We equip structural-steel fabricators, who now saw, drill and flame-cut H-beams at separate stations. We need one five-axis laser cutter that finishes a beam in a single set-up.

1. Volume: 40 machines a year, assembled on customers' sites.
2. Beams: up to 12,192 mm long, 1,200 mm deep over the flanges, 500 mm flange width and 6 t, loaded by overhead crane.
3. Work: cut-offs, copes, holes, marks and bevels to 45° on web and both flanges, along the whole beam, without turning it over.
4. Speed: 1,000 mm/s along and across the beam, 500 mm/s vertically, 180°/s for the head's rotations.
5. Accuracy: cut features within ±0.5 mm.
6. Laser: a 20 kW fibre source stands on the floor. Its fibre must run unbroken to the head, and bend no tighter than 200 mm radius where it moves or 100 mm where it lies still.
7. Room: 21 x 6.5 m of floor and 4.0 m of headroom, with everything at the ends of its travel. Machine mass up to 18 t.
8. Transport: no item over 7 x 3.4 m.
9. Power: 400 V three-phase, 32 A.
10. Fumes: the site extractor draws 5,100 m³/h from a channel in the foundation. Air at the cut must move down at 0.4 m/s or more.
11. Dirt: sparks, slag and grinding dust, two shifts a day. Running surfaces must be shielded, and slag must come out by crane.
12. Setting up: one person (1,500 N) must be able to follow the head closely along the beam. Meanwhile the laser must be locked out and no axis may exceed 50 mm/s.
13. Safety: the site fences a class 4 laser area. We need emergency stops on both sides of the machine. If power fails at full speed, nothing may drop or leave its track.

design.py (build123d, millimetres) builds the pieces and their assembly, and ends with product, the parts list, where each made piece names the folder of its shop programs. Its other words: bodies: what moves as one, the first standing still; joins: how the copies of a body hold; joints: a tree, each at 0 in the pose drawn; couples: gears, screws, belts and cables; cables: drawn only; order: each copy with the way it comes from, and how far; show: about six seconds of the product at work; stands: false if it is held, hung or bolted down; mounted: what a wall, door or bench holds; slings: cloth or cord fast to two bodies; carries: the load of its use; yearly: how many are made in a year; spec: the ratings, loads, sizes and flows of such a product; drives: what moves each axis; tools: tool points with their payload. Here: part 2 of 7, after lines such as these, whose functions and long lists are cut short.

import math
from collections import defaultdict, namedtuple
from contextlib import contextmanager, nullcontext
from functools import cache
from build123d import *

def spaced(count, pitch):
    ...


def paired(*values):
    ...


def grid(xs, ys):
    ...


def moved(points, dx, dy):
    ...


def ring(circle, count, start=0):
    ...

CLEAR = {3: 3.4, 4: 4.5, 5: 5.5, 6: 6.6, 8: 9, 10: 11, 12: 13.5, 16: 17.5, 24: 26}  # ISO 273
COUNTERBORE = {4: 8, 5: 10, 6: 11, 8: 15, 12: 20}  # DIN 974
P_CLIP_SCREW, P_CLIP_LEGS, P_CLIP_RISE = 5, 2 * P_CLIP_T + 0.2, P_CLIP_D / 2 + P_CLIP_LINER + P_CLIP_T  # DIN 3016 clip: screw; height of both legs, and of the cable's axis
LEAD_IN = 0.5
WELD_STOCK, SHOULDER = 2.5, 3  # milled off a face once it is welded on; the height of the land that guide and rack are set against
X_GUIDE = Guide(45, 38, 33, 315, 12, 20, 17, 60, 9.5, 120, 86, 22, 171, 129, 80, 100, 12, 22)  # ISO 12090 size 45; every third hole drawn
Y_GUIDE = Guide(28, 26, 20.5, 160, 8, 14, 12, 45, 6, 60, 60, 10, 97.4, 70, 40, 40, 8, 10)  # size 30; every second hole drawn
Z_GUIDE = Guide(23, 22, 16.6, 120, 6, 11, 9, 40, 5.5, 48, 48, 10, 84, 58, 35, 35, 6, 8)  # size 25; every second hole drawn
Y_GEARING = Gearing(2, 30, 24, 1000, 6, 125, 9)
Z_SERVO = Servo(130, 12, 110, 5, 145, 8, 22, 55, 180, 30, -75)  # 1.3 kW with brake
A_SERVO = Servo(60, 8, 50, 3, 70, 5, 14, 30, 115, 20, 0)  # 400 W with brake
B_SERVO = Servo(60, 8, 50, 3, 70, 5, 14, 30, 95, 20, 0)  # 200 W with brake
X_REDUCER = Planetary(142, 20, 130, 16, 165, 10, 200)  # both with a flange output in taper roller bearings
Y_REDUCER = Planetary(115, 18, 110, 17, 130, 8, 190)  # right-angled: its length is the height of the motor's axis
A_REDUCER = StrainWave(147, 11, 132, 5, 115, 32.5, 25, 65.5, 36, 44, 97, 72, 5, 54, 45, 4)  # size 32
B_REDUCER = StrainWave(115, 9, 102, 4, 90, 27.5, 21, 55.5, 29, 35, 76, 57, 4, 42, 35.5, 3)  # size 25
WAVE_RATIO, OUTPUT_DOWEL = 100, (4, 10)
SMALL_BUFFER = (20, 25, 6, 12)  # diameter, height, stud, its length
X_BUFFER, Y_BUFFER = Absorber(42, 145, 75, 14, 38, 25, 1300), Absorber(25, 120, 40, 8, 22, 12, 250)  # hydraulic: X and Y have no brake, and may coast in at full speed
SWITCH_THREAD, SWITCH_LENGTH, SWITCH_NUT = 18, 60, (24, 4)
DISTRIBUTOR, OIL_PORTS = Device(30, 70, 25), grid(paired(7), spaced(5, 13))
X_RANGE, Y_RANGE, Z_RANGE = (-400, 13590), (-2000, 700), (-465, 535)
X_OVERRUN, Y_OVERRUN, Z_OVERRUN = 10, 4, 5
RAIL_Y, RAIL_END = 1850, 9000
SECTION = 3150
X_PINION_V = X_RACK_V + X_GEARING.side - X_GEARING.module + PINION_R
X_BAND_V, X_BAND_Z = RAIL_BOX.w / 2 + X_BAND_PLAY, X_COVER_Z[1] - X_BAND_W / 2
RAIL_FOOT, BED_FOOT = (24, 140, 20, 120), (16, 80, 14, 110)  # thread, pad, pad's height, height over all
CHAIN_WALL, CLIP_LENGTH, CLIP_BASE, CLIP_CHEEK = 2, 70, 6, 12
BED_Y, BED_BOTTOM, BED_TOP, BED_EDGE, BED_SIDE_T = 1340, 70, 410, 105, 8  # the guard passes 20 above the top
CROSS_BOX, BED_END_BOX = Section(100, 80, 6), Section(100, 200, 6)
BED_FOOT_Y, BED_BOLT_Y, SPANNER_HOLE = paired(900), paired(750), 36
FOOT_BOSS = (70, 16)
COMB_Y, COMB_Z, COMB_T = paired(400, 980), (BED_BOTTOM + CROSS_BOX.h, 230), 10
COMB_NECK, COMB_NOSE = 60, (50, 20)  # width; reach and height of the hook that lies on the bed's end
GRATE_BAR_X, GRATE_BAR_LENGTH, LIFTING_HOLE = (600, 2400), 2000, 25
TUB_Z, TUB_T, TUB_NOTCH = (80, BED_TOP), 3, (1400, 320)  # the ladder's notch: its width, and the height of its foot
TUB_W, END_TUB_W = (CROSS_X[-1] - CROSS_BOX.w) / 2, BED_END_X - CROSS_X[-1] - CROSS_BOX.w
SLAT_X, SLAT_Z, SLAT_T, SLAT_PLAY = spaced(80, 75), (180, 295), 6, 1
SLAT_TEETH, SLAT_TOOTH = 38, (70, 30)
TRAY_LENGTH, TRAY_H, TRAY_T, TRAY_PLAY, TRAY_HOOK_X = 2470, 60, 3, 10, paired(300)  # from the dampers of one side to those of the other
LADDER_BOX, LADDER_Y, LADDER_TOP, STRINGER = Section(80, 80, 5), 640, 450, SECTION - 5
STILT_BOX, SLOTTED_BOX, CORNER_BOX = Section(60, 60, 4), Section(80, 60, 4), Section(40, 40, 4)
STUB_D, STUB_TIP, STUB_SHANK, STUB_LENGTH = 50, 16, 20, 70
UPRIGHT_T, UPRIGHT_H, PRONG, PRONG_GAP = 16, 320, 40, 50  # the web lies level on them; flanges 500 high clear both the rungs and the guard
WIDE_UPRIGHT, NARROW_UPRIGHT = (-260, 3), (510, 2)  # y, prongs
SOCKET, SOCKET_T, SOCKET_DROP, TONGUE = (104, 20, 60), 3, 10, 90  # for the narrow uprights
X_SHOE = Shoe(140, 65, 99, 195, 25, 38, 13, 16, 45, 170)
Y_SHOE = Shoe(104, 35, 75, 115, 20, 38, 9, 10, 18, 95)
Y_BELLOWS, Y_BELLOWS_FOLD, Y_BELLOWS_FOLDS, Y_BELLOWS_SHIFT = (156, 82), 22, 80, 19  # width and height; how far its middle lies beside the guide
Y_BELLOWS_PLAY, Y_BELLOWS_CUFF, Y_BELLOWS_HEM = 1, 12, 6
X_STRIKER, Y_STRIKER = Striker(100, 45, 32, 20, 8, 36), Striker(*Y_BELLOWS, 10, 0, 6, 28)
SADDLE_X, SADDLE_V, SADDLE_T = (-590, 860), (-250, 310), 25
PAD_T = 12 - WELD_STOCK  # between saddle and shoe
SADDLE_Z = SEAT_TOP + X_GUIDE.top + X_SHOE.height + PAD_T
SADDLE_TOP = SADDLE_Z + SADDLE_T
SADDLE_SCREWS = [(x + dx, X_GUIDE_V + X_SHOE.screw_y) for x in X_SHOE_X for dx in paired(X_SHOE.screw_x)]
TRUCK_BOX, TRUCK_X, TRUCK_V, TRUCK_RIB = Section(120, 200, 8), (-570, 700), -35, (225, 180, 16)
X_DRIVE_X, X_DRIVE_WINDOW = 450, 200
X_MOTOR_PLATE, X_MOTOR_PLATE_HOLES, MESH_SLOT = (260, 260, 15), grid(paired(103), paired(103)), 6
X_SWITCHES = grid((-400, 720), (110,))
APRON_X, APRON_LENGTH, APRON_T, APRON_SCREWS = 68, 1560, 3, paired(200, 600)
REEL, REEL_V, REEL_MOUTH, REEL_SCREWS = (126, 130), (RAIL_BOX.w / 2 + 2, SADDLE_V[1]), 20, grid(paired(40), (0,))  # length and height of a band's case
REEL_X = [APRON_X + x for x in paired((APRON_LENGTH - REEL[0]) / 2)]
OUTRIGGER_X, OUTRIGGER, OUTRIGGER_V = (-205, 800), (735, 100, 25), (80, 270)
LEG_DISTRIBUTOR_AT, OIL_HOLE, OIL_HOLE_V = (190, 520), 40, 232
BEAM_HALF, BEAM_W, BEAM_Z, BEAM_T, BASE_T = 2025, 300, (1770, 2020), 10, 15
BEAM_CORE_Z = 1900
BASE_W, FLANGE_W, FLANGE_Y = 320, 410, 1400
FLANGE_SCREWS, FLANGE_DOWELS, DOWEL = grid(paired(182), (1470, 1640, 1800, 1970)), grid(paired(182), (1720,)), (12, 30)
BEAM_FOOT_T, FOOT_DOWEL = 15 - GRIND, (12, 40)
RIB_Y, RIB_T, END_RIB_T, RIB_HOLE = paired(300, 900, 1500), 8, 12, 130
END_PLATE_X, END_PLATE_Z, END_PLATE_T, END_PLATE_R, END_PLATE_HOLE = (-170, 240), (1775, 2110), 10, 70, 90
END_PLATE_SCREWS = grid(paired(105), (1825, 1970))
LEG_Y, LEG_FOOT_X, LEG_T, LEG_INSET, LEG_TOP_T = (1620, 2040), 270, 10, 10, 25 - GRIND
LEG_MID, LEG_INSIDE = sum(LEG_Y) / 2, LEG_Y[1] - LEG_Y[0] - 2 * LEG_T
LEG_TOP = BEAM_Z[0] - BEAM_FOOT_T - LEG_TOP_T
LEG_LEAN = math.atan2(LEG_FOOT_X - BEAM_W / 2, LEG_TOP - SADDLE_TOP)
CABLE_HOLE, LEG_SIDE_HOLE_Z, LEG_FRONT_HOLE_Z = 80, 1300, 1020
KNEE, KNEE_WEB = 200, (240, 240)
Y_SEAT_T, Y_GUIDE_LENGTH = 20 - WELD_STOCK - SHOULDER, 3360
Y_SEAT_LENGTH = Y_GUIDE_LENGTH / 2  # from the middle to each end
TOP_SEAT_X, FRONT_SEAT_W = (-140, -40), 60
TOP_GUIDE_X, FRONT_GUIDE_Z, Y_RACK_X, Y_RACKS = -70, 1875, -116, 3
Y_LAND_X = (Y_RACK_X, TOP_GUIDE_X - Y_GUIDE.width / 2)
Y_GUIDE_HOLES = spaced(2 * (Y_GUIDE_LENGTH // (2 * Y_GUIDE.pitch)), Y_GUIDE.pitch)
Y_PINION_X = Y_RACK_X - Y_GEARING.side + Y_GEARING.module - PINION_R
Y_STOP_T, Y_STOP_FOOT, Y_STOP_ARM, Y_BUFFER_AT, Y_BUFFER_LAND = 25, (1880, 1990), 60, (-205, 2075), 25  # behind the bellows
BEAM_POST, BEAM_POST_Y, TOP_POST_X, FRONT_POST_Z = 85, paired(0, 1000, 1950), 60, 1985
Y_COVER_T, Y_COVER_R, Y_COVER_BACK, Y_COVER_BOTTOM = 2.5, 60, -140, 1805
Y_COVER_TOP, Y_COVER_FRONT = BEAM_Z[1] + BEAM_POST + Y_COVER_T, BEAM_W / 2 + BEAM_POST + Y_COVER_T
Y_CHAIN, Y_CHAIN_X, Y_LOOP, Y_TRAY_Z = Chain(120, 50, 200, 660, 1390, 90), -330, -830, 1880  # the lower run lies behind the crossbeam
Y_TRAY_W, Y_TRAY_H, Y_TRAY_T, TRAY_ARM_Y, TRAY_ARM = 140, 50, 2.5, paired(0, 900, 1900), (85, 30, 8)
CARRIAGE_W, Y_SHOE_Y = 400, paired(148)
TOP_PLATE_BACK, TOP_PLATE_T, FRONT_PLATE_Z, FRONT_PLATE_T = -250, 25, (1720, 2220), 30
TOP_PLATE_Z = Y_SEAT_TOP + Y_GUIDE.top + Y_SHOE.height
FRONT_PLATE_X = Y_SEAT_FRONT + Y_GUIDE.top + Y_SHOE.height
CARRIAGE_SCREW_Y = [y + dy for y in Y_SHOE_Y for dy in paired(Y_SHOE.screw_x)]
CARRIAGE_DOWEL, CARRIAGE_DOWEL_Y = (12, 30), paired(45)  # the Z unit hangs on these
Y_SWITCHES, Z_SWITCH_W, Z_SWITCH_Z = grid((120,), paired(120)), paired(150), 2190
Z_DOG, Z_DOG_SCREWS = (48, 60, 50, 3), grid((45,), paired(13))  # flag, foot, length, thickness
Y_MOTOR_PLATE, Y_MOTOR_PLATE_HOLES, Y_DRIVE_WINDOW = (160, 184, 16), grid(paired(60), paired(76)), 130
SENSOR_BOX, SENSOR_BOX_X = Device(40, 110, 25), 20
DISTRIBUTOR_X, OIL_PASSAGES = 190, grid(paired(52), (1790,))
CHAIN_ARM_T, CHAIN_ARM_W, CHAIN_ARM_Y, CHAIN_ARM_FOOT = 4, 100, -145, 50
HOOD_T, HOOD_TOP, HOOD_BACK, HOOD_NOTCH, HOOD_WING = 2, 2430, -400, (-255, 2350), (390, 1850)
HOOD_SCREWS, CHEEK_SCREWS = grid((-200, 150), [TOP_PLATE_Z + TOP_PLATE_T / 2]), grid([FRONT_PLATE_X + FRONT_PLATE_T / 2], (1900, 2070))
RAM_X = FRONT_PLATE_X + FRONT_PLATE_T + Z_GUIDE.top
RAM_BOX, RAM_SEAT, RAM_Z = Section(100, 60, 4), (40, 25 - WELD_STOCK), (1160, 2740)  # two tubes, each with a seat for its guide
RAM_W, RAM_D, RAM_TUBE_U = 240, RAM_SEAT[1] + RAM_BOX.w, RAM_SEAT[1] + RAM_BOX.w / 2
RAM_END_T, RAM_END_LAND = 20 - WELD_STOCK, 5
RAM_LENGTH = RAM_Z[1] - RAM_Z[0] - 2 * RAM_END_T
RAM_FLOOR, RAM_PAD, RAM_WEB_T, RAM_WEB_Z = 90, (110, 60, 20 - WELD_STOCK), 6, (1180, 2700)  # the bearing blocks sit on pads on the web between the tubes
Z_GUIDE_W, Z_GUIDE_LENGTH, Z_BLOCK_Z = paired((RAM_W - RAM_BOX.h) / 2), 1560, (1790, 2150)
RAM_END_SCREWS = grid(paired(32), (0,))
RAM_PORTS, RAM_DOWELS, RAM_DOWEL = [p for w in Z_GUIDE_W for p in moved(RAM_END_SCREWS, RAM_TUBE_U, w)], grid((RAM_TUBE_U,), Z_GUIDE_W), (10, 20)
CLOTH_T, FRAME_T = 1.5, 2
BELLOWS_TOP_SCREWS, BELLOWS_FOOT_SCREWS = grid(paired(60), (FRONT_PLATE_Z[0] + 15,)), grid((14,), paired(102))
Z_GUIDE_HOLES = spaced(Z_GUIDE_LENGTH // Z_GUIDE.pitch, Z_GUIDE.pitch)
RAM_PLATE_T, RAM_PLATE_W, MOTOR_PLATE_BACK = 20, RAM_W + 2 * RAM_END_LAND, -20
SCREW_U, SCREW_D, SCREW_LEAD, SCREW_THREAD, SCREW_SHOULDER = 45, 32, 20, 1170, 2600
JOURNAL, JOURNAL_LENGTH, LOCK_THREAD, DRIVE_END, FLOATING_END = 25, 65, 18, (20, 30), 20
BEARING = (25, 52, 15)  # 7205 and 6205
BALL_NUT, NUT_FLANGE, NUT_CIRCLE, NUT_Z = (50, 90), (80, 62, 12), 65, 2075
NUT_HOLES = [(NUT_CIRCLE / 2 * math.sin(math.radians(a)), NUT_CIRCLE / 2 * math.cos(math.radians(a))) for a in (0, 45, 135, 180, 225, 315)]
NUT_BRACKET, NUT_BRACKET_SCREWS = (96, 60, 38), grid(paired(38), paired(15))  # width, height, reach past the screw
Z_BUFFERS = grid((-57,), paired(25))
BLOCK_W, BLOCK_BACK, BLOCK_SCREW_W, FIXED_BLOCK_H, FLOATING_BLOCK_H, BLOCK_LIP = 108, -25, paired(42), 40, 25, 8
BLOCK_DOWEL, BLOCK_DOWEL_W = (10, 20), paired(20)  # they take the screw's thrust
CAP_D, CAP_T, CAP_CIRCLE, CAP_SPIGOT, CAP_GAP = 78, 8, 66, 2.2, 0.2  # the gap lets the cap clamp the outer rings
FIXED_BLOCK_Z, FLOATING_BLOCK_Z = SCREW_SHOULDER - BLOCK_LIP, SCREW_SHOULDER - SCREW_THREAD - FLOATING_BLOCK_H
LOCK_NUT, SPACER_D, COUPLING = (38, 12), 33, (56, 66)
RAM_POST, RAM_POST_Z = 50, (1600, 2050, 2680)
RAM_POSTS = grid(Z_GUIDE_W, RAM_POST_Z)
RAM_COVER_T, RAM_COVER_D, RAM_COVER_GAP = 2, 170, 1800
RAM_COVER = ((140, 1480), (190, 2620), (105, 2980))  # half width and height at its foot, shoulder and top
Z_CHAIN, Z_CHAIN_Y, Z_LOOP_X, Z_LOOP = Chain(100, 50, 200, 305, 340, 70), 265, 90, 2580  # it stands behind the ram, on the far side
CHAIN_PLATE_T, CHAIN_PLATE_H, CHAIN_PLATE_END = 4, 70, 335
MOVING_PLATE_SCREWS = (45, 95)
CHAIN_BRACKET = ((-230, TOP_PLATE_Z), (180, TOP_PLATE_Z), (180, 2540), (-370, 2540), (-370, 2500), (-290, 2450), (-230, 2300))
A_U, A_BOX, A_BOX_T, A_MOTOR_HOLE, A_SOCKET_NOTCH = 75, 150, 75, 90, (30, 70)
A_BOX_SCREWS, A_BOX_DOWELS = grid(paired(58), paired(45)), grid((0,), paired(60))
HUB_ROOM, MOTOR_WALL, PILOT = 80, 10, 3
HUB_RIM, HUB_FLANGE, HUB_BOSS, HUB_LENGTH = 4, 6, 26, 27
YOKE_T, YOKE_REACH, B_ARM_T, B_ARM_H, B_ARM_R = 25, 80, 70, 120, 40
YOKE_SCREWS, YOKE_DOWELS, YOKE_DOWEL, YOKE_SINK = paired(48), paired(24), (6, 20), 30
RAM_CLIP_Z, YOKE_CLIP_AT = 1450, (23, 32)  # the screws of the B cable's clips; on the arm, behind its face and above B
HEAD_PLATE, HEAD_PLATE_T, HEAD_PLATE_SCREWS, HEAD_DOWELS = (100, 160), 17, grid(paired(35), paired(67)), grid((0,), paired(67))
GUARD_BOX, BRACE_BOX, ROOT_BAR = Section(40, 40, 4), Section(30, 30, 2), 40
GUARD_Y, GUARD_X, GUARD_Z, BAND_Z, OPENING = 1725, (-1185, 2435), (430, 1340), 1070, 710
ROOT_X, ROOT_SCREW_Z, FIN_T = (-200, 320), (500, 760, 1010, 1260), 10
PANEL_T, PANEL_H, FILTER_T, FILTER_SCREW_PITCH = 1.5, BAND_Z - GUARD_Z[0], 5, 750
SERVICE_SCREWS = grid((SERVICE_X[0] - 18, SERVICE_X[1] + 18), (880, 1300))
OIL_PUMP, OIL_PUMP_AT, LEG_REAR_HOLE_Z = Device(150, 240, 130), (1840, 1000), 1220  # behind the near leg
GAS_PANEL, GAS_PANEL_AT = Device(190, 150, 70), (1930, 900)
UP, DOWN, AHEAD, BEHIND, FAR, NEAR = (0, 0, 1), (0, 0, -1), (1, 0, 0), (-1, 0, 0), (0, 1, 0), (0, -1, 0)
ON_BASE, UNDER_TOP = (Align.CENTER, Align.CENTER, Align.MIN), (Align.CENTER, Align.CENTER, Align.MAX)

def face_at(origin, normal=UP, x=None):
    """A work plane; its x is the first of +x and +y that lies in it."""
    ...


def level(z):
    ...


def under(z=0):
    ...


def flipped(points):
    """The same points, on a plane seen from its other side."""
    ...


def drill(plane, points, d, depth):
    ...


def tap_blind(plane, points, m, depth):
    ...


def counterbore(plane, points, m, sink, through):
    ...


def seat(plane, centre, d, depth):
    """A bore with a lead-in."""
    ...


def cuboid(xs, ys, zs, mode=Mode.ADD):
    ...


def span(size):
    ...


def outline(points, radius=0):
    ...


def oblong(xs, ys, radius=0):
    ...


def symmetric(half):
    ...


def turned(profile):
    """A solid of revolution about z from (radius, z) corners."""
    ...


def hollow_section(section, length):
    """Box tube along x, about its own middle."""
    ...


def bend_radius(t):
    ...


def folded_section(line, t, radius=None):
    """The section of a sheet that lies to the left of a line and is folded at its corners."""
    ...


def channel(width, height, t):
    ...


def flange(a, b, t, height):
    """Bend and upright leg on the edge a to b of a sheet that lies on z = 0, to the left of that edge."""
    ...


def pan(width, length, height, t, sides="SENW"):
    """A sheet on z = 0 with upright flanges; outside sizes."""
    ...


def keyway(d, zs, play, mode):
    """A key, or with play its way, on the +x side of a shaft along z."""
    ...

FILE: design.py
@cache
def make_foot_boss():
    side, t = FOOT_BOSS
    with BuildPart() as boss:
        with BuildSketch():
            RectangleRounded(side, side, 8)
        extrude(amount=t)
        drill(level(t), [(0, 0)], BED_FOOT[0], t)
    return boss.part


def zone_tub(width):
    """Floor and both partitions of one extraction zone, welded tight between the bed's sides: air gets in only from above."""
    height, notch = TUB_Z[1] - TUB_Z[0], COMB_Z[0] - TUB_Z[0]
    with BuildPart() as tub:
        with BuildSketch(Plane.XZ):
            add(channel(width, height, TUB_T))
        extrude(amount=BED_Y, both=True)
        with Locations(*[(0, y, notch) for y in COMB_Y]):  # for the combs
            Box(width, COMB_T + SLAT_PLAY, height, align=ON_BASE, mode=Mode.SUBTRACT)
        cuboid(span(width), span(TUB_NOTCH[0]), (TUB_NOTCH[1] - TUB_Z[0], height), Mode.SUBTRACT)  # for the ladder and its earth wire
    return tub.part


@cache
def make_zone_tub():
    return zone_tub(TUB_W)


@cache
def make_end_zone_tub():
    """The wall toward +x lies on the bed's end, and lets a spanner through to the bolts in that closed tube."""
    with BuildPart() as tub:
        add(zone_tub(END_TUB_W))
        drill(face_at((END_TUB_W / 2, 0, BED_BOTTOM + BED_END_BOX.h / 2 - TUB_Z[0]), AHEAD), grid(BED_BOLT_Y, [0]), SPANNER_HOLE, TUB_T)
    return tub.part


@cache
def make_slat_comb():
    """From the module's middle to its end, where it hooks over the frame."""
    end, ledge, (reach, height) = SECTION - BED_END_BOX.w - SLAT_PLAY, BED_BOTTOM + BED_END_BOX.h, COMB_NOSE
    with BuildPart() as comb:
        with BuildSketch():
            add(oblong((SLAT_PLAY, end), COMB_Z))
            add(oblong((end - COMB_NECK, end), (COMB_Z[1], ledge)))
            add(oblong((end - COMB_NECK, end + reach), (ledge, ledge + height)))
            for xs, width in ((SLAT_X, SLAT_T + SLAT_PLAY), (GRATE_BAR_X, COMB_T + 0.4)):
                with Locations(*grid(xs, [SLAT_Z[0]])):
                    Rectangle(width, COMB_Z[1], align=(Align.CENTER, Align.MIN), mode=Mode.SUBTRACT)
        extrude(amount=COMB_T)
    return comb.part


@cache
def make_grate_bar():
    """Ties four combs into a grate, which the crane lifts out with its slats."""
    with BuildPart() as bar:
        extrude(oblong(span(GRATE_BAR_LENGTH), (SLAT_Z[0], BED_BOTTOM + BED_END_BOX.h - 10), 5), amount=COMB_T)
        drill(level(COMB_T), grid(paired(COMB_Y[-1] - 100), [COMB_Z[1]]), LIFTING_HOLE, COMB_T)
    return bar.part


@cache
def make_slat():
    (pitch, depth), height = SLAT_TOOTH, SLAT_Z[1] - SLAT_Z[0]
    teeth = [(x, height - depth * (k % 2 == 0)) for k, x in enumerate(spaced(2 * SLAT_TEETH + 1, pitch / 2))]
    with BuildPart() as slat:
        with BuildSketch():
            Polygon((teeth[0][0], 0), (teeth[-1][0], 0), *reversed(teeth), align=None)
        extrude(amount=SLAT_T)
    return slat.part


def slag_tray(tub_width):
    """Lies on its tub's floor from wall to wall, and is lifted out by four hooks."""
    with BuildPart() as tray:
        add(pan(tub_width - 2 * TRAY_PLAY, TRAY_LENGTH, TRAY_H, TRAY_T))
        drill(face_at((0, -TRAY_LENGTH / 2, 0), NEAR), grid(TRAY_HOOK_X, [TRAY_H - LIFTING_HOLE]), LIFTING_HOLE, TRAY_LENGTH)
    return tray.part


@cache
def make_slag_tray():
    return slag_tray(TUB_W)


@cache
def make_end_slag_tray():
    return slag_tray(END_TUB_W)


@cache
def make_stringer():
    return hollow_section(LADDER_BOX, STRINGER)


@cache
def make_rung():
    return hollow_section(LADDER_BOX, 2 * LADDER_Y - LADDER_BOX.w)


def stilt_length(member):
    return LADDER_TOP - LADDER_BOX.h - BED_BOTTOM - member.h


@cache
def make_long_stilt():
    return hollow_section(STILT_BOX, stilt_length(CROSS_BOX))


@cache
def make_short_stilt():
    return hollow_section(STILT_BOX, stilt_length(BED_END_BOX))


@cache
def make_slotted_stilt():
    """Leaves the ladder's second stub 11 each way along the bed, for tolerance and heat."""
    return hollow_section(SLOTTED_BOX, stilt_length(BED_END_BOX))


@cache
def make_corner_stilt():
    """Too narrow for a stub, so the ladder seats only the right way round."""
    return hollow_section(CORNER_BOX, stilt_length(BED_END_BOX))


@cache
def make_locating_stub():
    """Its nose gathers 18 each way."""
    return turned([(0, 0), (STUB_D / 2, 0), (STUB_D / 2, -STUB_SHANK), (STUB_TIP / 2, -STUB_LENGTH), (0, -STUB_LENGTH)])


def upright(prongs, lifts_out=False):
    """Pronged plate that keeps the hot cut away from the rung. Its tips are left bare, and earth the beam."""
    width, bottom = prongs * (PRONG + PRONG_GAP) - PRONG_GAP, SOCKET_DROP - LADDER_BOX.h
    with BuildPart() as plate:
        with BuildSketch():
            add(oblong(span(width), (-SOCKET_DROP if lifts_out else bottom, UPRIGHT_H), 8))
            if lifts_out:
                add(outline(symmetric([(TONGUE / 2 - 8, bottom), (TONGUE / 2, bottom + 20), (TONGUE / 2, 0)])))
            with Locations(*grid(spaced(prongs - 1, PRONG + PRONG_GAP), [UPRIGHT_H])):
                SlotOverall(2 * (UPRIGHT_H - PRONG), PRONG_GAP, rotation=90, mode=Mode.SUBTRACT)
        extrude(amount=UPRIGHT_T)
    return plate.part


@cache
def make_wide_upright():
    return upright(WIDE_UPRIGHT[1])


@cache
def make_narrow_upright():
    """Lifted out by hand for a beam that lies on the wide uprights alone, so that the wrist passes its far flange."""
    return upright(NARROW_UPRIGHT[1], lifts_out=True)


@cache
def make_upright_socket():
    width, depth, length = SOCKET
    with BuildPart() as strap:
        with BuildSketch(Plane.XZ):
            add(channel(width, depth, SOCKET_T))
        extrude(amount=length)
    return strap.part


# ================================================================ saddles, legs and crossbeam
def block_holes(guide):
    return grid(span(guide.along), span(guide.across))


def riser_holes(size):
    return grid(paired(size.screw_x), [size.screw_y])


def shoe(size, guide, striker):
    """Stepped block that reaches under a cover to a guide block."""
    with BuildPart() as block:
        with BuildSketch(Plane.YZ):
            Polygon((-size.back, 0), (size.reach, 0), (size.reach, size.height), (size.riser, size.height), (size.riser, size.plate), (-size.back, size.plate), align=None)
        extrude(amount=size.length / 2, both=True)
        counterbore(level(size.plate), block_holes(guide), guide.thread, size.sink, size.plate)
        drill(level(size.height), riser_holes(size), size.screw, size.height)
        for end in (AHEAD, BEHIND):
            tap_blind(face_at((end[0] * size.length / 2, 0, size.plate / 2), end), grid(paired(striker.screw_y), [0]), striker.screw, 2 * striker.screw)
    return block.part


@cache
def make_x_shoe():
    return shoe(X_SHOE, X_GUIDE, X_STRIKER)


@cache
def make_y_shoe():
    return shoe(Y_SHOE, Y_GUIDE, Y_STRIKER)


@cache
def make_x_striker():
    """Hangs from a shoe's end, clear of the block's wiper cap, and takes the whole face of the buffer."""
    size, top = X_STRIKER, X_SHOE.plate / 2
    with BuildPart() as plate:
        extrude(oblong(span(size.width), (top - size.height, top), 4), amount=size.t)
        cuboid(span(size.width), (-size.height, -top), (0, size.standoff), Mode.SUBTRACT)
        drill(level(size.t), grid(paired(size.screw_y), [0]), CLEAR[size.screw], size.t)
    return plate.part


def y_shoe_end_holes():
    """Across the guide, and above the crossbeam's face."""
    return grid(paired(Y_STRIKER.screw_y), [Y_SEAT_T + Y_GUIDE.top + Y_SHOE.plate / 2])


def bellows_plate(shift, tail):
    """On a shoe's end, astride guide and rack; the bellows is stuck to it. x runs toward the shoe's riser, as far as tail."""
    size, inset = Y_STRIKER, Y_BELLOWS_FOLD + CLOTH_T
    with BuildPart() as plate:
        with BuildSketch():
            add(oblong((shift - size.width / 2, tail or shift + size.width / 2), (Y_BELLOWS_PLAY, size.height), 2))
            with Locations((shift, 0)):
                add(y_bellows_section(inset), mode=Mode.SUBTRACT)
        extrude(amount=size.t)
        drill(level(size.t), y_shoe_end_holes(), CLEAR[size.screw], size.t)
    return plate.part


@cache
def make_y_striker():
    """Its tail takes the buffer."""
    return bellows_plate(Y_BELLOWS_SHIFT, TOP_GUIDE_X - Y_BUFFER_AT[0] + Y_BUFFER_LAND)


@cache
def make_bellows_plate():
    return bellows_plate(-Y_BELLOWS_SHIFT, 0)


@cache
def make_saddle():
    top = level(SADDLE_T)
    with BuildPart() as saddle:
        with BuildSketch():
            add(oblong(SADDLE_X, SADDLE_V, 30))
            with Locations((X_DRIVE_X, X_PINION_V)):
                Circle(X_DRIVE_WINDOW / 2, mode=Mode.SUBTRACT)
            with Locations((LEG_DISTRIBUTOR_AT[0], OIL_HOLE_V)):
                Circle(OIL_HOLE / 2, mode=Mode.SUBTRACT)
        extrude(amount=SADDLE_T)
        drill(top, SADDLE_SCREWS, CLEAR[X_SHOE.screw], SADDLE_T)
        drill(top, moved(X_MOTOR_PLATE_HOLES, X_DRIVE_X, X_PINION_V), 12, SADDLE_T)
        drill(top, grid(OUTRIGGER_X, OUTRIGGER_V), 16, SADDLE_T)
        drill(top, X_SWITCHES, SWITCH_THREAD, SADDLE_T)
        tap_blind(face_at((APRON_X, SADDLE_V[1], SADDLE_T / 2), FAR), grid(APRON_SCREWS, [0]), 6, 14)
    return saddle.part


@cache
def make_saddle_pad():
    """The three under a leg are milled to one plane once it is welded."""
    with BuildPart() as pad:
        cuboid(span(X_SHOE.length), (X_SHOE.riser, X_SHOE.reach), (0, PAD_T))
        drill(level(PAD_T), riser_holes(X_SHOE), CLEAR[X_SHOE.screw], PAD_T)
    return pad.part


@cache
def make_end_truck():
    """Runs through the leg's foot, and carries its weight and pitch out to the end blocks."""
    return hollow_section(TRUCK_BOX, TRUCK_X[1] - TRUCK_X[0])


@cache
def make_truck_rib():
    reach, height, t = TRUCK_RIB
    with BuildPart() as gusset:
        extrude(outline([(0, 0), (reach, 0), (reach, 20), (20, height), (0, height)]), amount=t)
    return gusset.part


@cache
def make_saddle_apron():
    """Closes the room round shoes and pinion between the two bands' cases, and carries these."""
    face, bottom = face_at((0, SADDLE_V[1] + APRON_T, 0), FAR), X_BAND_Z - REEL[1] / 2 - APRON_T - bend_radius(APRON_T)
    with BuildPart() as apron:
        with BuildSketch(Plane.YZ):
            add(folded_section([(REEL_V[0], bottom), (SADDLE_V[1] + APRON_T, bottom), (SADDLE_V[1] + APRON_T, SADDLE_TOP)], APRON_T))
        extrude(amount=APRON_LENGTH / 2, both=True)
        drill(face, flipped(apron_screws()), CLEAR[6], APRON_T)
    return apron.part


def apron_screws():
    return grid(APRON_SCREWS, [SADDLE_Z + SADDLE_T / 2]) + [p for x in REEL_X for p in moved(REEL_SCREWS, x - APRON_X, X_BAND_Z)]


def truck_notch(top):
    return oblong([RAIL_Y + TRUCK_V - LEG_MID + y for y in span(TRUCK_BOX.w + 0.4)], (top - 2 * TRUCK_BOX.h, top), 2 * TRUCK_BOX.wall)


def motor_plate(size, holes, screw, slot_turn, reducer):
    """Slides on its slots to set the pinion's mesh."""
    length, width, t = size
    with BuildPart() as plate:
        with BuildSketch():
            RectangleRounded(length, width, 12)
            with Locations(*holes):
                SlotCenterToCenter(MESH_SLOT, CLEAR[screw] + 1, rotation=slot_turn, mode=Mode.SUBTRACT)
        extrude(amount=t)
        seat(level(t), (0, 0), reducer.spigot + 0.04, t)
        drill(level(t), ring(reducer.circle, 4, 45), CLEAR[reducer.screw], t)
    return plate.part


@cache
def make_x_motor_plate():
    return motor_plate(X_MOTOR_PLATE, X_MOTOR_PLATE_HOLES, 12, 90, X_REDUCER)


@cache
def make_y_motor_plate():
    with BuildPart() as plate:
        add(motor_plate(Y_MOTOR_PLATE, Y_MOTOR_PLATE_HOLES, 10, 0, Y_REDUCER))
        drill(under(), ring(Y_REDUCER.circle, 4, 45), COUNTERBORE[Y_REDUCER.screw], 9)
    return plate.part


def leg_front_x(z):
    return LEG_FOOT_X - (z - SADDLE_TOP) * math.tan(LEG_LEAN)


def leg_side():
    return outline([(-BEAM_W / 2, SADDLE_TOP), (LEG_FOOT_X, SADDLE_TOP), (BEAM_W / 2, LEG_TOP), (-BEAM_W / 2, LEG_TOP)])


@cache
def make_leg_outer_plate():
    with BuildPart() as plate:
        extrude(leg_side(), amount=LEG_T)
        drill(level(LEG_T), [(0, LEG_SIDE_HOLE_Z)], CABLE_HOLE, LEG_T)
        drill(level(LEG_T), SERVICE_SCREWS, 5, LEG_T)
        drill(level(LEG_T), moved([(along, 0) for _, along in device_holes(DISTRIBUTOR)], *LEG_DISTRIBUTOR_AT), 5, LEG_T)
    return plate.part


@cache
def make_leg_inner_plate():
    with BuildPart() as plate:
        extrude(leg_side(), amount=LEG_T)
    return plate.part


@cache
def make_leg_rear_plate():
    with BuildPart() as plate:
        cuboid(span(LEG_INSIDE), (SADDLE_TOP, LEG_TOP), (0, LEG_T))
        extrude(truck_notch(SADDLE_TOP + TRUCK_BOX.h + 0.2), amount=LEG_T, mode=Mode.SUBTRACT)
        for size, (y, z) in ((GAS_PANEL, GAS_PANEL_AT), (OIL_PUMP, OIL_PUMP_AT)):  # on the far leg, and on the near one
            drill(level(LEG_T), moved(device_holes(size), y - LEG_MID, z), 5, LEG_T)
        drill(level(LEG_T), [(OIL_PUMP_AT[0] - LEG_MID, LEG_REAR_HOLE_Z)], CABLE_HOLE, LEG_T)
    return plate.part


@cache
def make_leg_front_plate():
    length = (LEG_TOP - SADDLE_TOP - LEG_T * math.sin(LEG_LEAN)) / math.cos(LEG_LEAN)
    with BuildPart() as plate:
        cuboid(span(LEG_INSIDE), (0, length), (0, LEG_T))
        extrude(truck_notch(TRUCK_BOX.h / math.cos(LEG_LEAN) + 0.2), amount=LEG_T, mode=Mode.SUBTRACT)
        drill(level(LEG_T), [(LEG_INSIDE / 4, LEG_FRONT_HOLE_Z - SADDLE_TOP)], CABLE_HOLE, LEG_T)
    return plate.part


@cache
def make_leg_top():
    top = level(LEG_TOP_T)
    with BuildPart() as plate:
        with BuildSketch():
            add(oblong(span(FLANGE_W), (FLANGE_Y, LEG_Y[1] + LEG_INSET), 15))
        extrude(amount=LEG_TOP_T)
        drill(top, [(0, LEG_MID)], RIB_HOLE, LEG_TOP_T)
        drill(top, FLANGE_SCREWS, 16, LEG_TOP_T)
        drill(top, FLANGE_DOWELS, DOWEL[0], LEG_TOP_T)
    return plate.part


@cache
def make_knee_cheek():
    with BuildPart() as cheek:
        with BuildSketch():
            Polygon((15, 0), (KNEE, 0), (KNEE, 10), (10, KNEE), (0, KNEE), (0, 15), align=None)
        extrude(amount=LEG_T)
    return cheek.part


@cache
def make_knee_web():
    with BuildPart() as web:
        Box(*KNEE_WEB, LEG_T, align=ON_BASE)
    return web.part


def guard_fin(corners, root):
    with BuildPart() as fin:
        extrude(outline(corners), amount=FIN_T)
        drill(level(FIN_T), grid([root], ROOT_SCREW_Z), CLEAR[10], FIN_T)
    return fin.part


@cache
def make_front_fin():
    (bottom, top), edge = GUARD_Z, ROOT_X[1] + ROOT_BAR / 2
    return guard_fin([(leg_front_x(bottom) - LEG_INSET, bottom), (edge, bottom), (edge, top), (leg_front_x(top) - LEG_INSET, top)], ROOT_X[1])


@cache
def make_rear_fin():
    (bottom, top), edge, root = GUARD_Z, ROOT_X[0] - ROOT_BAR / 2, LEG_INSET - BEAM_W / 2
    return guard_fin([(edge, bottom), (root, bottom), (root, top), (edge, top)], ROOT_X[0])


@cache
def make_beam_shell():
    half, bottom, top = BEAM_W / 2, BEAM_Z[0] + BASE_T, BEAM_Z[1]
    with BuildPart() as shell:
        with BuildSketch(Plane.XZ):
            add(folded_section([(half, bottom), (half, top), (-half, top), (-half, bottom)], BEAM_T))
        extrude(amount=BEAM_HALF, both=True)
        drill(level(top), grid([TOP_POST_X], BEAM_POST_Y), 6, BEAM_T)
        drill(face_at((half, 0, 0), AHEAD), grid(BEAM_POST_Y, [FRONT_POST_Z]), 6, BEAM_T)
    return shell.part


@cache
def make_beam_base():
    half = [(BASE_W / 2, FLANGE_Y - 45), (FLANGE_W / 2, FLANGE_Y), (FLANGE_W / 2, BEAM_HALF)]
    top = level(BASE_T)
    with BuildPart() as base:
        extrude(outline(symmetric(flipped(half[::-1]) + half)), amount=BASE_T)
        drill(top, grid([0], paired(LEG_MID)), RIB_HOLE, BASE_T)
        drill(top, FLANGE_SCREWS + flipped(FLANGE_SCREWS), CLEAR[16], BASE_T)
        drill(top, FLANGE_DOWELS + flipped(FLANGE_DOWELS), DOWEL[0], BASE_T)
    return base.part


@cache
def make_beam_foot():
    """The two are ground to one plane, parallel to the guides' seats, on the stress-relieved crossbeam."""
    top = level(BEAM_FOOT_T)
    with BuildPart() as pad:
        extrude(oblong(span(FLANGE_W), (FLANGE_Y, BEAM_HALF), 15), amount=BEAM_FOOT_T)
        drill(top, [(0, LEG_MID)], RIB_HOLE, BEAM_FOOT_T)
        drill(top, FLANGE_SCREWS, CLEAR[16], BEAM_FOOT_T)
        drill(top, FLANGE_DOWELS, DOWEL[0], BEAM_FOOT_T)
    return pad.part


def rib(t, holes):
    half, bottom, top = BEAM_W / 2 - BEAM_T - 0.3, BEAM_Z[0] + BASE_T, BEAM_Z[1] - BEAM_T
    with BuildPart() as plate:
        extrude(outline(symmetric([(half, bottom), (half, top - 15), (half - 15, top)])), amount=t)
        drill(level(t), [(0, BEAM_CORE_Z)], RIB_HOLE, t)
        if holes:
            drill(level(t), holes, 8, t)
    return plate.part


@cache
def make_beam_rib():
    return rib(RIB_T, [])


@cache
def make_beam_end_rib():
    return rib(END_RIB_T, END_PLATE_SCREWS)


@cache
def make_beam_end_plate():
    with BuildPart() as plate:
        with BuildSketch() as sketch:
            add(oblong(END_PLATE_X, END_PLATE_Z))
            fillet(sketch.vertices().group_by(Axis.X)[-1], END_PLATE_R)
        extrude(amount=END_PLATE_T)
        drill(level(END_PLATE_T), [(0, BEAM_CORE_Z)], END_PLATE_HOLE, END_PLATE_T)
        drill(level(END_PLATE_T), END_PLATE_SCREWS, CLEAR[8], END_PLATE_T)
    return plate.part


def top_seat(side):
    """Milled on the welded crossbeam, with a land between guide and rack."""
    top, mine = level(Y_SEAT_T), lambda ys: [y for y in ys if side * y > 0]
    with BuildPart() as bar:
        cuboid(TOP_SEAT_X, (0, side * Y_SEAT_LENGTH), (0, Y_SEAT_T))
        cuboid(Y_LAND_X, (0, side * Y_SEAT_LENGTH), (0, Y_SEAT_T + SHOULDER))
        drill(top, grid([TOP_GUIDE_X], mine(Y_GUIDE_HOLES)), Y_GUIDE.screw, Y_SEAT_T)
        drill(top, grid([Y_RACK_X - Y_GEARING.back], mine(rack_holes(Y_GEARING, Y_RACKS * Y_GEARING.length))), Y_GEARING.screw, Y_SEAT_T)
    return bar.part


@cache
def make_top_seat():
    return top_seat(1)


@cache
def make_near_top_seat():
    return top_seat(-1)


@cache
def make_front_seat():
    """Milled in the same clamping as the top seat; its guide is set parallel by running the carriage along."""
    with BuildPart() as bar:
        cuboid((0, Y_SEAT_LENGTH), span(FRONT_SEAT_W), (0, Y_SEAT_T))
        drill(level(Y_SEAT_T), [(y, 0) for y in Y_GUIDE_HOLES if y > 0], Y_GUIDE.screw, Y_SEAT_T)
    return bar.part

@cache
def make_y_stop():
    """Welded to the crossbeam's back; x and y as x and z on the gantry."""
    (low, high), (x, z), root = Y_STOP_FOOT, Y_BUFFER_AT, -BEAM_W / 2
    inner, outer, top = x + Y_STOP_ARM / 2, x - Y_STOP_ARM / 2, z + Y_BUFFER_LAND
    with BuildPart() as lug:
        extrude(outline([(root, low), (root, high), (inner, high + root - inner), (inner, top), (outer, top), (outer, high)]), amount=Y_STOP_T)
        drill(level(Y_STOP_T), [Y_BUFFER_AT], Y_BUFFER.d, Y_STOP_T)
    return lug.part


@cache
def make_beam_cover():
    with BuildPart() as cover:
        with BuildSketch(Plane.XZ):
            add(folded_section([(Y_COVER_FRONT, Y_COVER_BOTTOM), (Y_COVER_FRONT, Y_COVER_TOP), (Y_COVER_BACK, Y_COVER_TOP)], Y_COVER_T, Y_COVER_R))
        extrude(amount=BEAM_HALF - 1, both=True)
        drill(level(Y_COVER_TOP), grid([TOP_POST_X], BEAM_POST_Y), CLEAR[6] + 1, Y_COVER_T)
        drill(face_at((Y_COVER_FRONT, 0, 0), AHEAD), grid(BEAM_POST_Y, [FRONT_POST_Z]), CLEAR[6] + 1, Y_COVER_T)
    return cover.part


@cache
def make_chain_tray():
    """From the crossbeam's middle to one end; the near one anchors the chain, and the far one drains through the same holes."""
    with BuildPart() as tray:
        with BuildSketch(Plane.YZ):
            add(channel(Y_TRAY_W, Y_TRAY_H, Y_TRAY_T))
        extrude(amount=BEAM_HALF)
        drill(level(Y_TRAY_T), [(-Y_LOOP - along, across) for along, across in anchor_holes(Y_CHAIN)], CLEAR[6], Y_TRAY_T)
    return tray.part


@cache
def make_tray_arm():
    (root, tip, t), reach, rise = TRAY_ARM, -Y_CHAIN_X + Y_TRAY_W / 2 - BEAM_W / 2, 40
    with BuildPart() as arm:
        extrude(outline([(0, -root), (reach, -tip), (reach, 0), (90, 0), (0, rise)]), amount=t)
    return arm.part


# ================================================================ carriage
def z_block_screws():
    return [(w + dw, z + dz) for w, z in grid(Z_GUIDE_W, Z_BLOCK_Z) for dz, dw in block_holes(Z_GUIDE)]


def chain_arm_screws():
    return grid([TOP_PLATE_BACK + CHAIN_ARM_FOOT - 18], [CHAIN_ARM_Y + y for y in paired(30)])


def fixed_plate_z():
    return Z_LOOP - anchor_holes(Z_CHAIN)[0][0]


def moving_plate_z():
    return Z_LOOP - Z_CHAIN.moving_run + CLIP_LENGTH / 2 + 10


@cache
def make_carriage_top():
    top, t = level(TOP_PLATE_T), TOP_PLATE_T
    with BuildPart() as plate:
        cuboid((TOP_PLATE_BACK, FRONT_PLATE_X), span(CARRIAGE_W), (0, t))
        seat(top, (Y_PINION_X, 0), Y_DRIVE_WINDOW, t)
        drill(top, moved(Y_MOTOR_PLATE_HOLES, Y_PINION_X, 0), 10, t)
        drill(top, grid([TOP_GUIDE_X - Y_SHOE.screw_y], CARRIAGE_SCREW_Y), CLEAR[Y_SHOE.screw], t)
        drill(top, Y_SWITCHES, SWITCH_THREAD, t)
        tap_blind(top, chain_arm_screws(), 6, 14)
        tap_blind(top, moved(device_holes(SENSOR_BOX), SENSOR_BOX_X, 0) + moved(device_holes(DISTRIBUTOR), DISTRIBUTOR_X, 0), 5, 12)
        tap_blind(face_at((FRONT_PLATE_X, 0, t / 2), AHEAD), grid(CARRIAGE_SCREW_Y, [0]), 10, 24)
        drill(face_at((FRONT_PLATE_X, 0, t / 2), AHEAD), grid(CARRIAGE_DOWEL_Y, [0]), CARRIAGE_DOWEL[0], CARRIAGE_DOWEL[1] / 2 + 4)
        for side in (NEAR, FAR):
            tap_blind(face_at((0, side[1] * CARRIAGE_W / 2, t / 2), side), [(x, 0) for x, _ in HOOD_SCREWS], 6, 14)
    return plate.part


@cache
def make_carriage_front():
    """Its back lies on z = 0; x runs across the carriage and y up."""
    front, t = level(FRONT_PLATE_T), FRONT_PLATE_T
    with BuildPart() as plate:
        cuboid(span(CARRIAGE_W), FRONT_PLATE_Z, (0, t))
        counterbore(under(), flipped(z_block_screws()), Z_GUIDE.thread, 7, t)
        counterbore(under(), flipped(moved(NUT_BRACKET_SCREWS, 0, NUT_Z - NUT_BRACKET[1] / 2)), 8, 10, t)
        drill(front, grid(CARRIAGE_SCREW_Y, (FRONT_GUIDE_Z - Y_SHOE.screw_y, TOP_PLATE_Z + TOP_PLATE_T / 2)), CLEAR[10], t)
        drill(front, grid(Z_SWITCH_W, [Z_SWITCH_Z]), SWITCH_THREAD, t)
        drill(front, OIL_PASSAGES, CLEAR[8], t)
        drill(front, grid(CARRIAGE_DOWEL_Y, [TOP_PLATE_Z + TOP_PLATE_T / 2]), CARRIAGE_DOWEL[0], t)
        tap_blind(under(), flipped(BELLOWS_TOP_SCREWS), 5, 12)
        tap_blind(face_at((-CARRIAGE_W / 2, 0, t / 2), BEHIND), [(z, 0) for _, z in CHEEK_SCREWS], 6, 14)
    return plate.part


def y_clip_z():
    return Y_TRAY_Z + Y_CHAIN.height + 2 * Y_CHAIN.radius


@cache
def make_chain_arm():
    t, foot, top = CHAIN_ARM_T, TOP_PLATE_Z + TOP_PLATE_T, y_clip_z() + CLIP_BASE
    with BuildPart() as arm:
        with BuildSketch(Plane.XZ):
            add(folded_section([(Y_CHAIN_X - Y_CHAIN.width / 2 - 20, top), (TOP_PLATE_BACK, top), (TOP_PLATE_BACK, foot), (TOP_PLATE_BACK + CHAIN_ARM_FOOT, foot)], t))
        extrude(amount=CHAIN_ARM_W / 2, both=True)
        drill(level(foot + t), moved(chain_arm_screws(), 0, -CHAIN_ARM_Y), CLEAR[6], t)
        drill(level(top + t), [(Y_CHAIN_X + across, along) for along, across in clip_holes(Y_CHAIN)], CLEAR[6], t)
    return arm.part


@cache
def make_carriage_cover():
    half, (notch_x, notch_z), wing_x = CARRIAGE_W / 2 + HOOD_T, HOOD_NOTCH, HOOD_WING[0]
    roof_end, rim = FRONT_PLATE_X + FRONT_PLATE_T, HOOD_TOP - 20
    with BuildPart() as cover:
        with BuildSketch(Plane.YZ.offset(HOOD_BACK)):
            add(folded_section([(half, TOP_PLATE_Z), (half, HOOD_TOP), (-half, HOOD_TOP), (-half, TOP_PLATE_Z)], HOOD_T))
        extrude(amount=wing_x - HOOD_BACK)
        with BuildSketch(Plane.XZ):
            Polygon((HOOD_BACK, HOOD_TOP), (HOOD_BACK, notch_z), (notch_x, notch_z), (notch_x, TOP_PLATE_Z),
                    (wing_x, TOP_PLATE_Z), (wing_x, rim), (roof_end, rim), (roof_end, HOOD_TOP), align=None)
        extrude(amount=half, both=True, mode=Mode.INTERSECT)
        cuboid((roof_end, wing_x), (0, half), (TOP_PLATE_Z, HOOD_TOP), Mode.SUBTRACT)  # no wing on the far side, where the Z chain runs
        drill(face_at((0, -half, 0), NEAR), HOOD_SCREWS, CLEAR[6], 2 * half)
    return cover.part


@cache
def make_carriage_cheek():
    """The cover's wing, a piece of its own because the brake's ram would strike it"""
    with BuildPart() as cheek:
        extrude(oblong((FRONT_PLATE_X, HOOD_WING[0]), (HOOD_WING[1], TOP_PLATE_Z - 1), 3), amount=HOOD_T)
        drill(level(HOOD_T), CHEEK_SCREWS, CLEAR[6], HOOD_T)
    return cheek.part


@cache
def make_chain_bracket():
    """Stands on the cover's far side, carries the Z chain's fixed end and keeps its loop upright."""
    with BuildPart() as plate:
        extrude(outline(CHAIN_BRACKET, 10), amount=CHAIN_PLATE_T)
        drill(level(CHAIN_PLATE_T), HOOD_SCREWS, CLEAR[6], CHAIN_PLATE_T)
    return plate.part


def chain_bracket_y():
    return CARRIAGE_W / 2 + HOOD_T + CHAIN_PLATE_T


@cache
def make_fixed_chain_plate():
    with BuildPart() as plate:
        extrude(oblong((chain_bracket_y(), CHAIN_PLATE_END), span(CHAIN_PLATE_H)), amount=CHAIN_PLATE_T)
        drill(level(CHAIN_PLATE_T), [(Z_CHAIN_Y + across, 0) for _, across in anchor_holes(Z_CHAIN)], CLEAR[6], CHAIN_PLATE_T)
    return plate.part


def z_clip_u():
    return Z_LOOP_X + Z_CHAIN.radius + Z_CHAIN.height / 2 + CLIP_BASE - RAM_X


@cache
def make_moving_chain_plate():
    """An angle on the ram's far side; x and y as u and w."""
    t, flank = CHAIN_PLATE_T, RAM_W / 2
    with BuildPart() as plate:
        with BuildSketch():
            add(folded_section([(z_clip_u(), CHAIN_PLATE_END), (z_clip_u(), flank), (MOVING_PLATE_SCREWS[-1] + 15, flank)], t))
        extrude(amount=CHAIN_PLATE_H / 2, both=True)
        drill(face_at((0, flank + t, 0), FAR), grid(MOVING_PLATE_SCREWS, [0]), CLEAR[6], t)
        drill(face_at((z_clip_u() + t, 0, 0), AHEAD), [(Z_CHAIN_Y + across, 0) for _, across in clip_holes(Z_CHAIN)], CLEAR[6], t)
    return plate.part


# ================================================================ ram
def z_dogs():
    """The side of the ram that each dog is on, and the height of its middle."""
    return [(side, Z_SWITCH_Z - travel - math.copysign(Z_OVERRUN + Z_DOG[2] / 2, travel)) for side, travel in zip((-1, 1), Z_RANGE)]


@cache
def make_z_dog():
    """Steel flag beside the ram, well away from the guides; its foot lies on z = 0."""
    flag, foot, length, t = Z_DOG
    with BuildPart() as dog:
        with BuildSketch(Plane.XZ):
            add(folded_section([(-t, flag), (-t, 0), (foot, 0)], t))
        extrude(amount=length / 2, both=True)
        drill(level(t), Z_DOG_SCREWS, CLEAR[5] + 1, t)
    return dog.part


def block_screw_z():
    return FLOATING_BLOCK_Z + FLOATING_BLOCK_H / 2, FIXED_BLOCK_Z + FIXED_BLOCK_H / 2


def ram_tube(side):
    """Along x about its own middle, which is upright on the ram; y runs to the ram's front and z to its far side."""
    middle, wall = sum(RAM_Z) / 2, RAM_BOX.wall
    flank = lambda m, spots: drill(level(side * (RAM_BOX.h - wall) / 2 + wall / 2), [(z - middle, u - RAM_TUBE_U) for u, z in spots], m, wall)
    with BuildPart() as tube:
        add(hollow_section(RAM_BOX, RAM_LENGTH))
        drill(face_at((-middle, RAM_BOX.w / 2, 0), FAR), grid(RAM_POST_Z, [0]), 6, wall)
        flank(5, moved(Z_DOG_SCREWS, 0, dict(z_dogs())[side]))
        if side > 0:
            flank(6, grid(MOVING_PLATE_SCREWS, [moving_plate_z()]))
            drill(face_at((-middle, RAM_BOX.w / 2, 0), FAR), [(RAM_CLIP_Z, 0)], P_CLIP_SCREW, wall)
    return tube.part


@cache
def make_near_ram_tube():
    return ram_tube(-1)


@cache
def make_far_ram_tube():
    return ram_tube(1)


@cache
def make_ram_web():
    """Closes the ram's front between the tubes; the swivel motor's socket looks out through the notch in its foot."""
    width, depth = A_SOCKET_NOTCH
    with BuildPart() as web:
        cuboid(RAM_WEB_Z, span(RAM_W - 2 * RAM_BOX.h), (0, RAM_WEB_T))
        with BuildSketch(), Locations((RAM_WEB_Z[0], 0)):
            SlotCenterToCenter(2 * depth, width)
        extrude(amount=RAM_WEB_T, mode=Mode.SUBTRACT)
    return web.part


@cache
def make_ram_seat():
    """The two are milled to one plane on the welded ram, in one clamping with the pads."""
    width, t = RAM_SEAT
    with BuildPart() as bar:
        Box(RAM_LENGTH, width, t, align=ON_BASE)
        tap_blind(level(t), grid(Z_GUIDE_HOLES, [0]), Z_GUIDE.screw, 14)
    return bar.part


@cache
def make_ram_pad():
    width, length, t = RAM_PAD
    with BuildPart() as pad:
        Box(length, width, t, align=ON_BASE)
        drill(level(t), grid([0], BLOCK_SCREW_W), 8, t)
        drill(level(t), grid([0], BLOCK_DOWEL_W), BLOCK_DOWEL[0], t)
    return pad.part


@cache
def make_ram_end():
    """Closes a tube, and is faced square to the seats on the welded ram."""
    with BuildPart() as plate:
        Box(RAM_BOX.w + 2 * RAM_END_LAND, RAM_BOX.h + 2 * RAM_END_LAND, RAM_END_T, align=ON_BASE)
        drill(level(RAM_END_T), RAM_END_SCREWS, 8, RAM_END_T)
        drill(level(RAM_END_T), [(0, 0)], RAM_DOWEL[0], RAM_END_T)
    return plate.part


@cache
def make_z_motor_plate():
    top = level(RAM_PLATE_T)
    with BuildPart() as plate:
        cuboid((MOTOR_PLATE_BACK, RAM_D + RAM_END_LAND), span(RAM_PLATE_W), (0, RAM_PLATE_T))
        seat(top, (SCREW_U, 0), Z_SERVO.spigot + 0.04, RAM_PLATE_T)
        drill(top, moved(ring(Z_SERVO.circle, 4, 45), SCREW_U, 0), Z_SERVO.screw, RAM_PLATE_T)
        drill(top, RAM_PORTS, CLEAR[8], RAM_PLATE_T)
        drill(top, RAM_DOWELS, RAM_DOWEL[0], RAM_PLATE_T)
    return plate.part


@cache
def make_ram_foot():
    top = level(RAM_PLATE_T)
    with BuildPart() as plate:
        cuboid((0, 2 * A_U), span(RAM_PLATE_W), (0, RAM_PLATE_T))
        drill(top, [(A_U, 0)], A_MOTOR_HOLE, RAM_PLATE_T)
        counterbore(top, moved(A_BOX_SCREWS, A_U, 0), 8, 9, RAM_PLATE_T)
        drill(top, moved(A_BOX_DOWELS, A_U, 0), YOKE_DOWEL[0], RAM_PLATE_T)
        drill(top, BELLOWS_FOOT_SCREWS, 5, RAM_PLATE_T)
        drill(top, RAM_PORTS, CLEAR[8], RAM_PLATE_T)
        drill(top, RAM_DOWELS, RAM_DOWEL[0], RAM_PLATE_T)
    return plate.part


def bearing_block(height):
    """Blank with its two long screw holes; the ball screw runs through the origin."""
    back, length = BLOCK_BACK - SCREW_U, RAM_FLOOR - BLOCK_BACK
    with BuildPart() as block:
        cuboid((back, back + length), span(BLOCK_W), (0, height))
        counterbore(face_at((back, 0, height / 2), BEHIND), grid(BLOCK_SCREW_W, [0]), 8, length - 78, length)
    return block.part


@cache
def make_fixed_bearing_block():
    top = level(FIXED_BLOCK_H)
    with BuildPart() as block:
        add(bearing_block(FIXED_BLOCK_H))
        seat(top, (0, 0), BEARING[1], FIXED_BLOCK_H - BLOCK_LIP)
        drill(top, [(0, 0)], BEARING[1] - 8, FIXED_BLOCK_H)
        tap_blind(top, ring(CAP_CIRCLE, 4, 45), 5, 12)
        drill(face_at((RAM_FLOOR - SCREW_U, 0, FIXED_BLOCK_H / 2), AHEAD), grid(BLOCK_DOWEL_W, [0]), BLOCK_DOWEL[0], 14)
    return block.part


@cache
def make_floating_bearing_block():
    with BuildPart() as block:
        add(bearing_block(FLOATING_BLOCK_H))
        seat(level(FLOATING_BLOCK_H), (0, 0), BEARING[1] + 0.02, FLOATING_BLOCK_H)
    return block.part


def cap_profile():
    bore, pilot = BEARING[1] / 2 - 4, BEARING[1] / 2 - 0.05
    return [(bore, -CAP_SPIGOT), (pilot - LEAD_IN, -CAP_SPIGOT), (pilot, LEAD_IN - CAP_SPIGOT), (pilot, 0), (CAP_D / 2, 0), (CAP_D / 2, CAP_T), (bore, CAP_T)]


@cache
def make_bearing_cap():
    with BuildPart() as cap:
        add(turned(cap_profile()))
        drill(level(CAP_T), ring(CAP_CIRCLE, 4, 45), CLEAR[5], CAP_T)
    return cap.part


def spacer_length():
    return JOURNAL_LENGTH - LOCK_THREAD + 2 - 2 * BEARING[2]


@cache
def make_bearing_spacer():
    with BuildPart() as spacer:
        Cylinder(SPACER_D / 2, spacer_length(), align=ON_BASE)
        Hole(JOURNAL / 2 + 0.05)
    return spacer.part


@cache
def make_nut_bracket():
    (width, height, reach), back = NUT_BRACKET, -Z_GUIDE.top - SCREW_U
    with BuildPart() as bracket:
        cuboid((back, reach), span(width), (-height, 0))
        seat(level(0), (0, 0), BALL_NUT[0] + 0.04, height)
        tap_blind(level(0), NUT_HOLES, 8, 20)
        tap_blind(level(0), Z_BUFFERS, SMALL_BUFFER[2], 14)
        tap_blind(under(-height), Z_BUFFERS, SMALL_BUFFER[2], 14)
        tap_blind(face_at((back, 0, -height / 2), BEHIND), NUT_BRACKET_SCREWS, 8, 18)
    return bracket.part


@cache
def make_ram_cover():
    """Its face lies on z = 0; x runs toward the near side and y up."""
    t, inset = RAM_COVER_T, RAM_COVER_T + bend_radius(RAM_COVER_T)
    near = [(w - inset, z) for w, z in RAM_COVER]
    far = [(-w, z) for w, z in near]
    gap = Vector(far[0]) + (Vector(far[1]) - Vector(far[0])) * ((RAM_COVER_GAP - far[0][1]) / (far[1][1] - far[0][1]))  # cables enter above here
    with BuildPart() as cover:
        extrude(outline(symmetric(near)), amount=t)
        for a, b in ((near[0], near[1]), (near[1], near[2]), (near[2], far[2]), (far[2], far[1]), (gap, far[0])):
            way = (Vector(b) - Vector(a)).normalized()
            add(flange(Vector(a) + way * 0.5, Vector(b) - way * 0.5, t, RAM_COVER_D))
        drill(level(t), RAM_POSTS, CLEAR[6], t)
    return cover.part


# ================================================================ wrist
def gear_seat(depth, reducer, servo):
    """Bores and threads of a housing so deep: for a strain wave unit in the face z = 0, and for its motor in the back."""
    seat(level(0), (0, 0), reducer.body + 0.04, reducer.depth + 1.5)
    drill(level(0), [(0, 0)], HUB_ROOM, depth - MOTOR_WALL)
    tap_blind(level(0), ring(reducer.circle, 12), reducer.screw, 2.5 * reducer.screw)
    seat(under(-depth), (0, 0), servo.spigot + 0.04, MOTOR_WALL)
    drill(under(-depth), ring(servo.circle, 4, 45), servo.screw, MOTOR_WALL)


@cache
def make_wrist_housing():
    """Hangs under the ram's foot; its motor stands up between the ram's tubes."""
    back = under(-A_BOX_T)
    with BuildPart() as housing:
        with BuildSketch():
            RectangleRounded(A_BOX, A_BOX, 15)
        extrude(amount=-A_BOX_T)
        gear_seat(A_BOX_T, A_REDUCER, A_SERVO)
        tap_blind(back, A_BOX_SCREWS, 8, 16)
        drill(back, A_BOX_DOWELS, YOKE_DOWEL[0], 14)
    return housing.part


def output_dowel(reducer):
    """Between two screws; it clocks the plate on the output."""
    return ring(reducer.out_circle, 1, 15)


def output_seat(t, reducer, sink):
    """Pilot, relief and screw holes of a plate whose underside sits on a strain wave unit's output."""
    seat(under(), (0, 0), reducer.output + 0.04, PILOT)
    drill(level(t), [(0, 0)], reducer.shaft + 4, t)
    counterbore(level(t), ring(reducer.out_circle, 12), reducer.out_screw, sink, t)
    drill(level(t), output_dowel(reducer), OUTPUT_DOWEL[0], t)


@cache
def make_yoke_back():
    """Turns under the housing, and carries the arm on its end."""
    end = face_at((YOKE_REACH, 0, YOKE_T / 2), AHEAD)
    with BuildPart() as plate:
        with BuildSketch():
            Rectangle(YOKE_REACH, B_ARM_H, align=(Align.MIN, Align.CENTER))
            Circle(B_ARM_H / 2)
        extrude(amount=YOKE_T)
        output_seat(YOKE_T, A_REDUCER, 6)
        tap_blind(end, grid(YOKE_SCREWS, [0]), 8, 22)
        drill(end, grid(YOKE_DOWELS, [0]), YOKE_DOWEL[0], 14)
    return plate.part


def yoke_joint(ws):
    return grid(ws, [(B_ARM_H - YOKE_T) / 2])


@cache
def make_yoke_arm():
    """Housing of the tilt drive; its motor lies under the yoke's back, so that nothing hangs more than 60 below the level nozzle."""
    with BuildPart() as arm:
        with BuildSketch() as sketch:
            Rectangle(B_ARM_H, B_ARM_H)
            fillet(sketch.vertices().group_by(Axis.Y)[0], B_ARM_R)
        extrude(amount=-B_ARM_T)
        gear_seat(B_ARM_T, B_REDUCER, B_SERVO)
        counterbore(level(0), yoke_joint(YOKE_SCREWS), 8, YOKE_SINK, B_ARM_T)
        drill(under(-B_ARM_T), flipped(yoke_joint(YOKE_DOWELS)), YOKE_DOWEL[0], 14)
        tap_blind(face_at((B_ARM_H / 2, YOKE_CLIP_AT[1], -YOKE_CLIP_AT[0]), AHEAD), [(0, 0)], P_CLIP_SCREW, 10)
    return arm.part


@cache
def make_head_plate():
    with BuildPart() as plate:
        Box(*HEAD_PLATE, HEAD_PLATE_T, align=ON_BASE)
        output_seat(HEAD_PLATE_T, B_REDUCER, 4.5)
        drill(level(HEAD_PLATE_T), HEAD_PLATE_SCREWS, CLEAR[6], HEAD_PLATE_T)
        drill(level(HEAD_PLATE_T), HEAD_DOWELS, YOKE_DOWEL[0], HEAD_PLATE_T)
    return plate.part


def hub_profile(reducer, servo):
    rim, pilot, bore, boss, c = reducer.end / 2 + HUB_RIM, reducer.end / 2 + 0.02, servo.shaft / 2 + 0.01, HUB_BOSS / 2, LEAD_IN
    return [(bore, 0), (pilot, 0), (pilot, c - PILOT), (pilot + c, -PILOT), (rim, -PILOT), (rim, HUB_FLANGE), (boss, HUB_FLANGE), (boss, HUB_LENGTH), (bore + c, HUB_LENGTH), (bore, HUB_LENGTH - c)]


def hub(reducer, servo):
    """Takes the motor's keyed shaft to the wave generator."""
    with BuildPart() as body:
        add(turned(hub_profile(reducer, servo)))
        keyway(servo.shaft, (0, HUB_LENGTH), 1, Mode.SUBTRACT)
        drill(level(HUB_FLANGE), ring(reducer.end_circle, 6), CLEAR[reducer.end_screw], HUB_FLANGE)
    return body.part


@cache
def make_a_hub():
    return hub(A_REDUCER, A_SERVO)


@cache
def make_b_hub():
    return hub(B_REDUCER, B_SERVO)


# ================================================================ guard
def side_rail_length(end):
    return abs(GUARD_X[end] - ROOT_X[end]) - GUARD_BOX.w


def side_filter_screws(end):
    """Along a side rail, from its middle."""
    return spaced(round(side_rail_length(end) / FILTER_SCREW_PITCH) + 1, FILTER_SCREW_PITCH - 100)
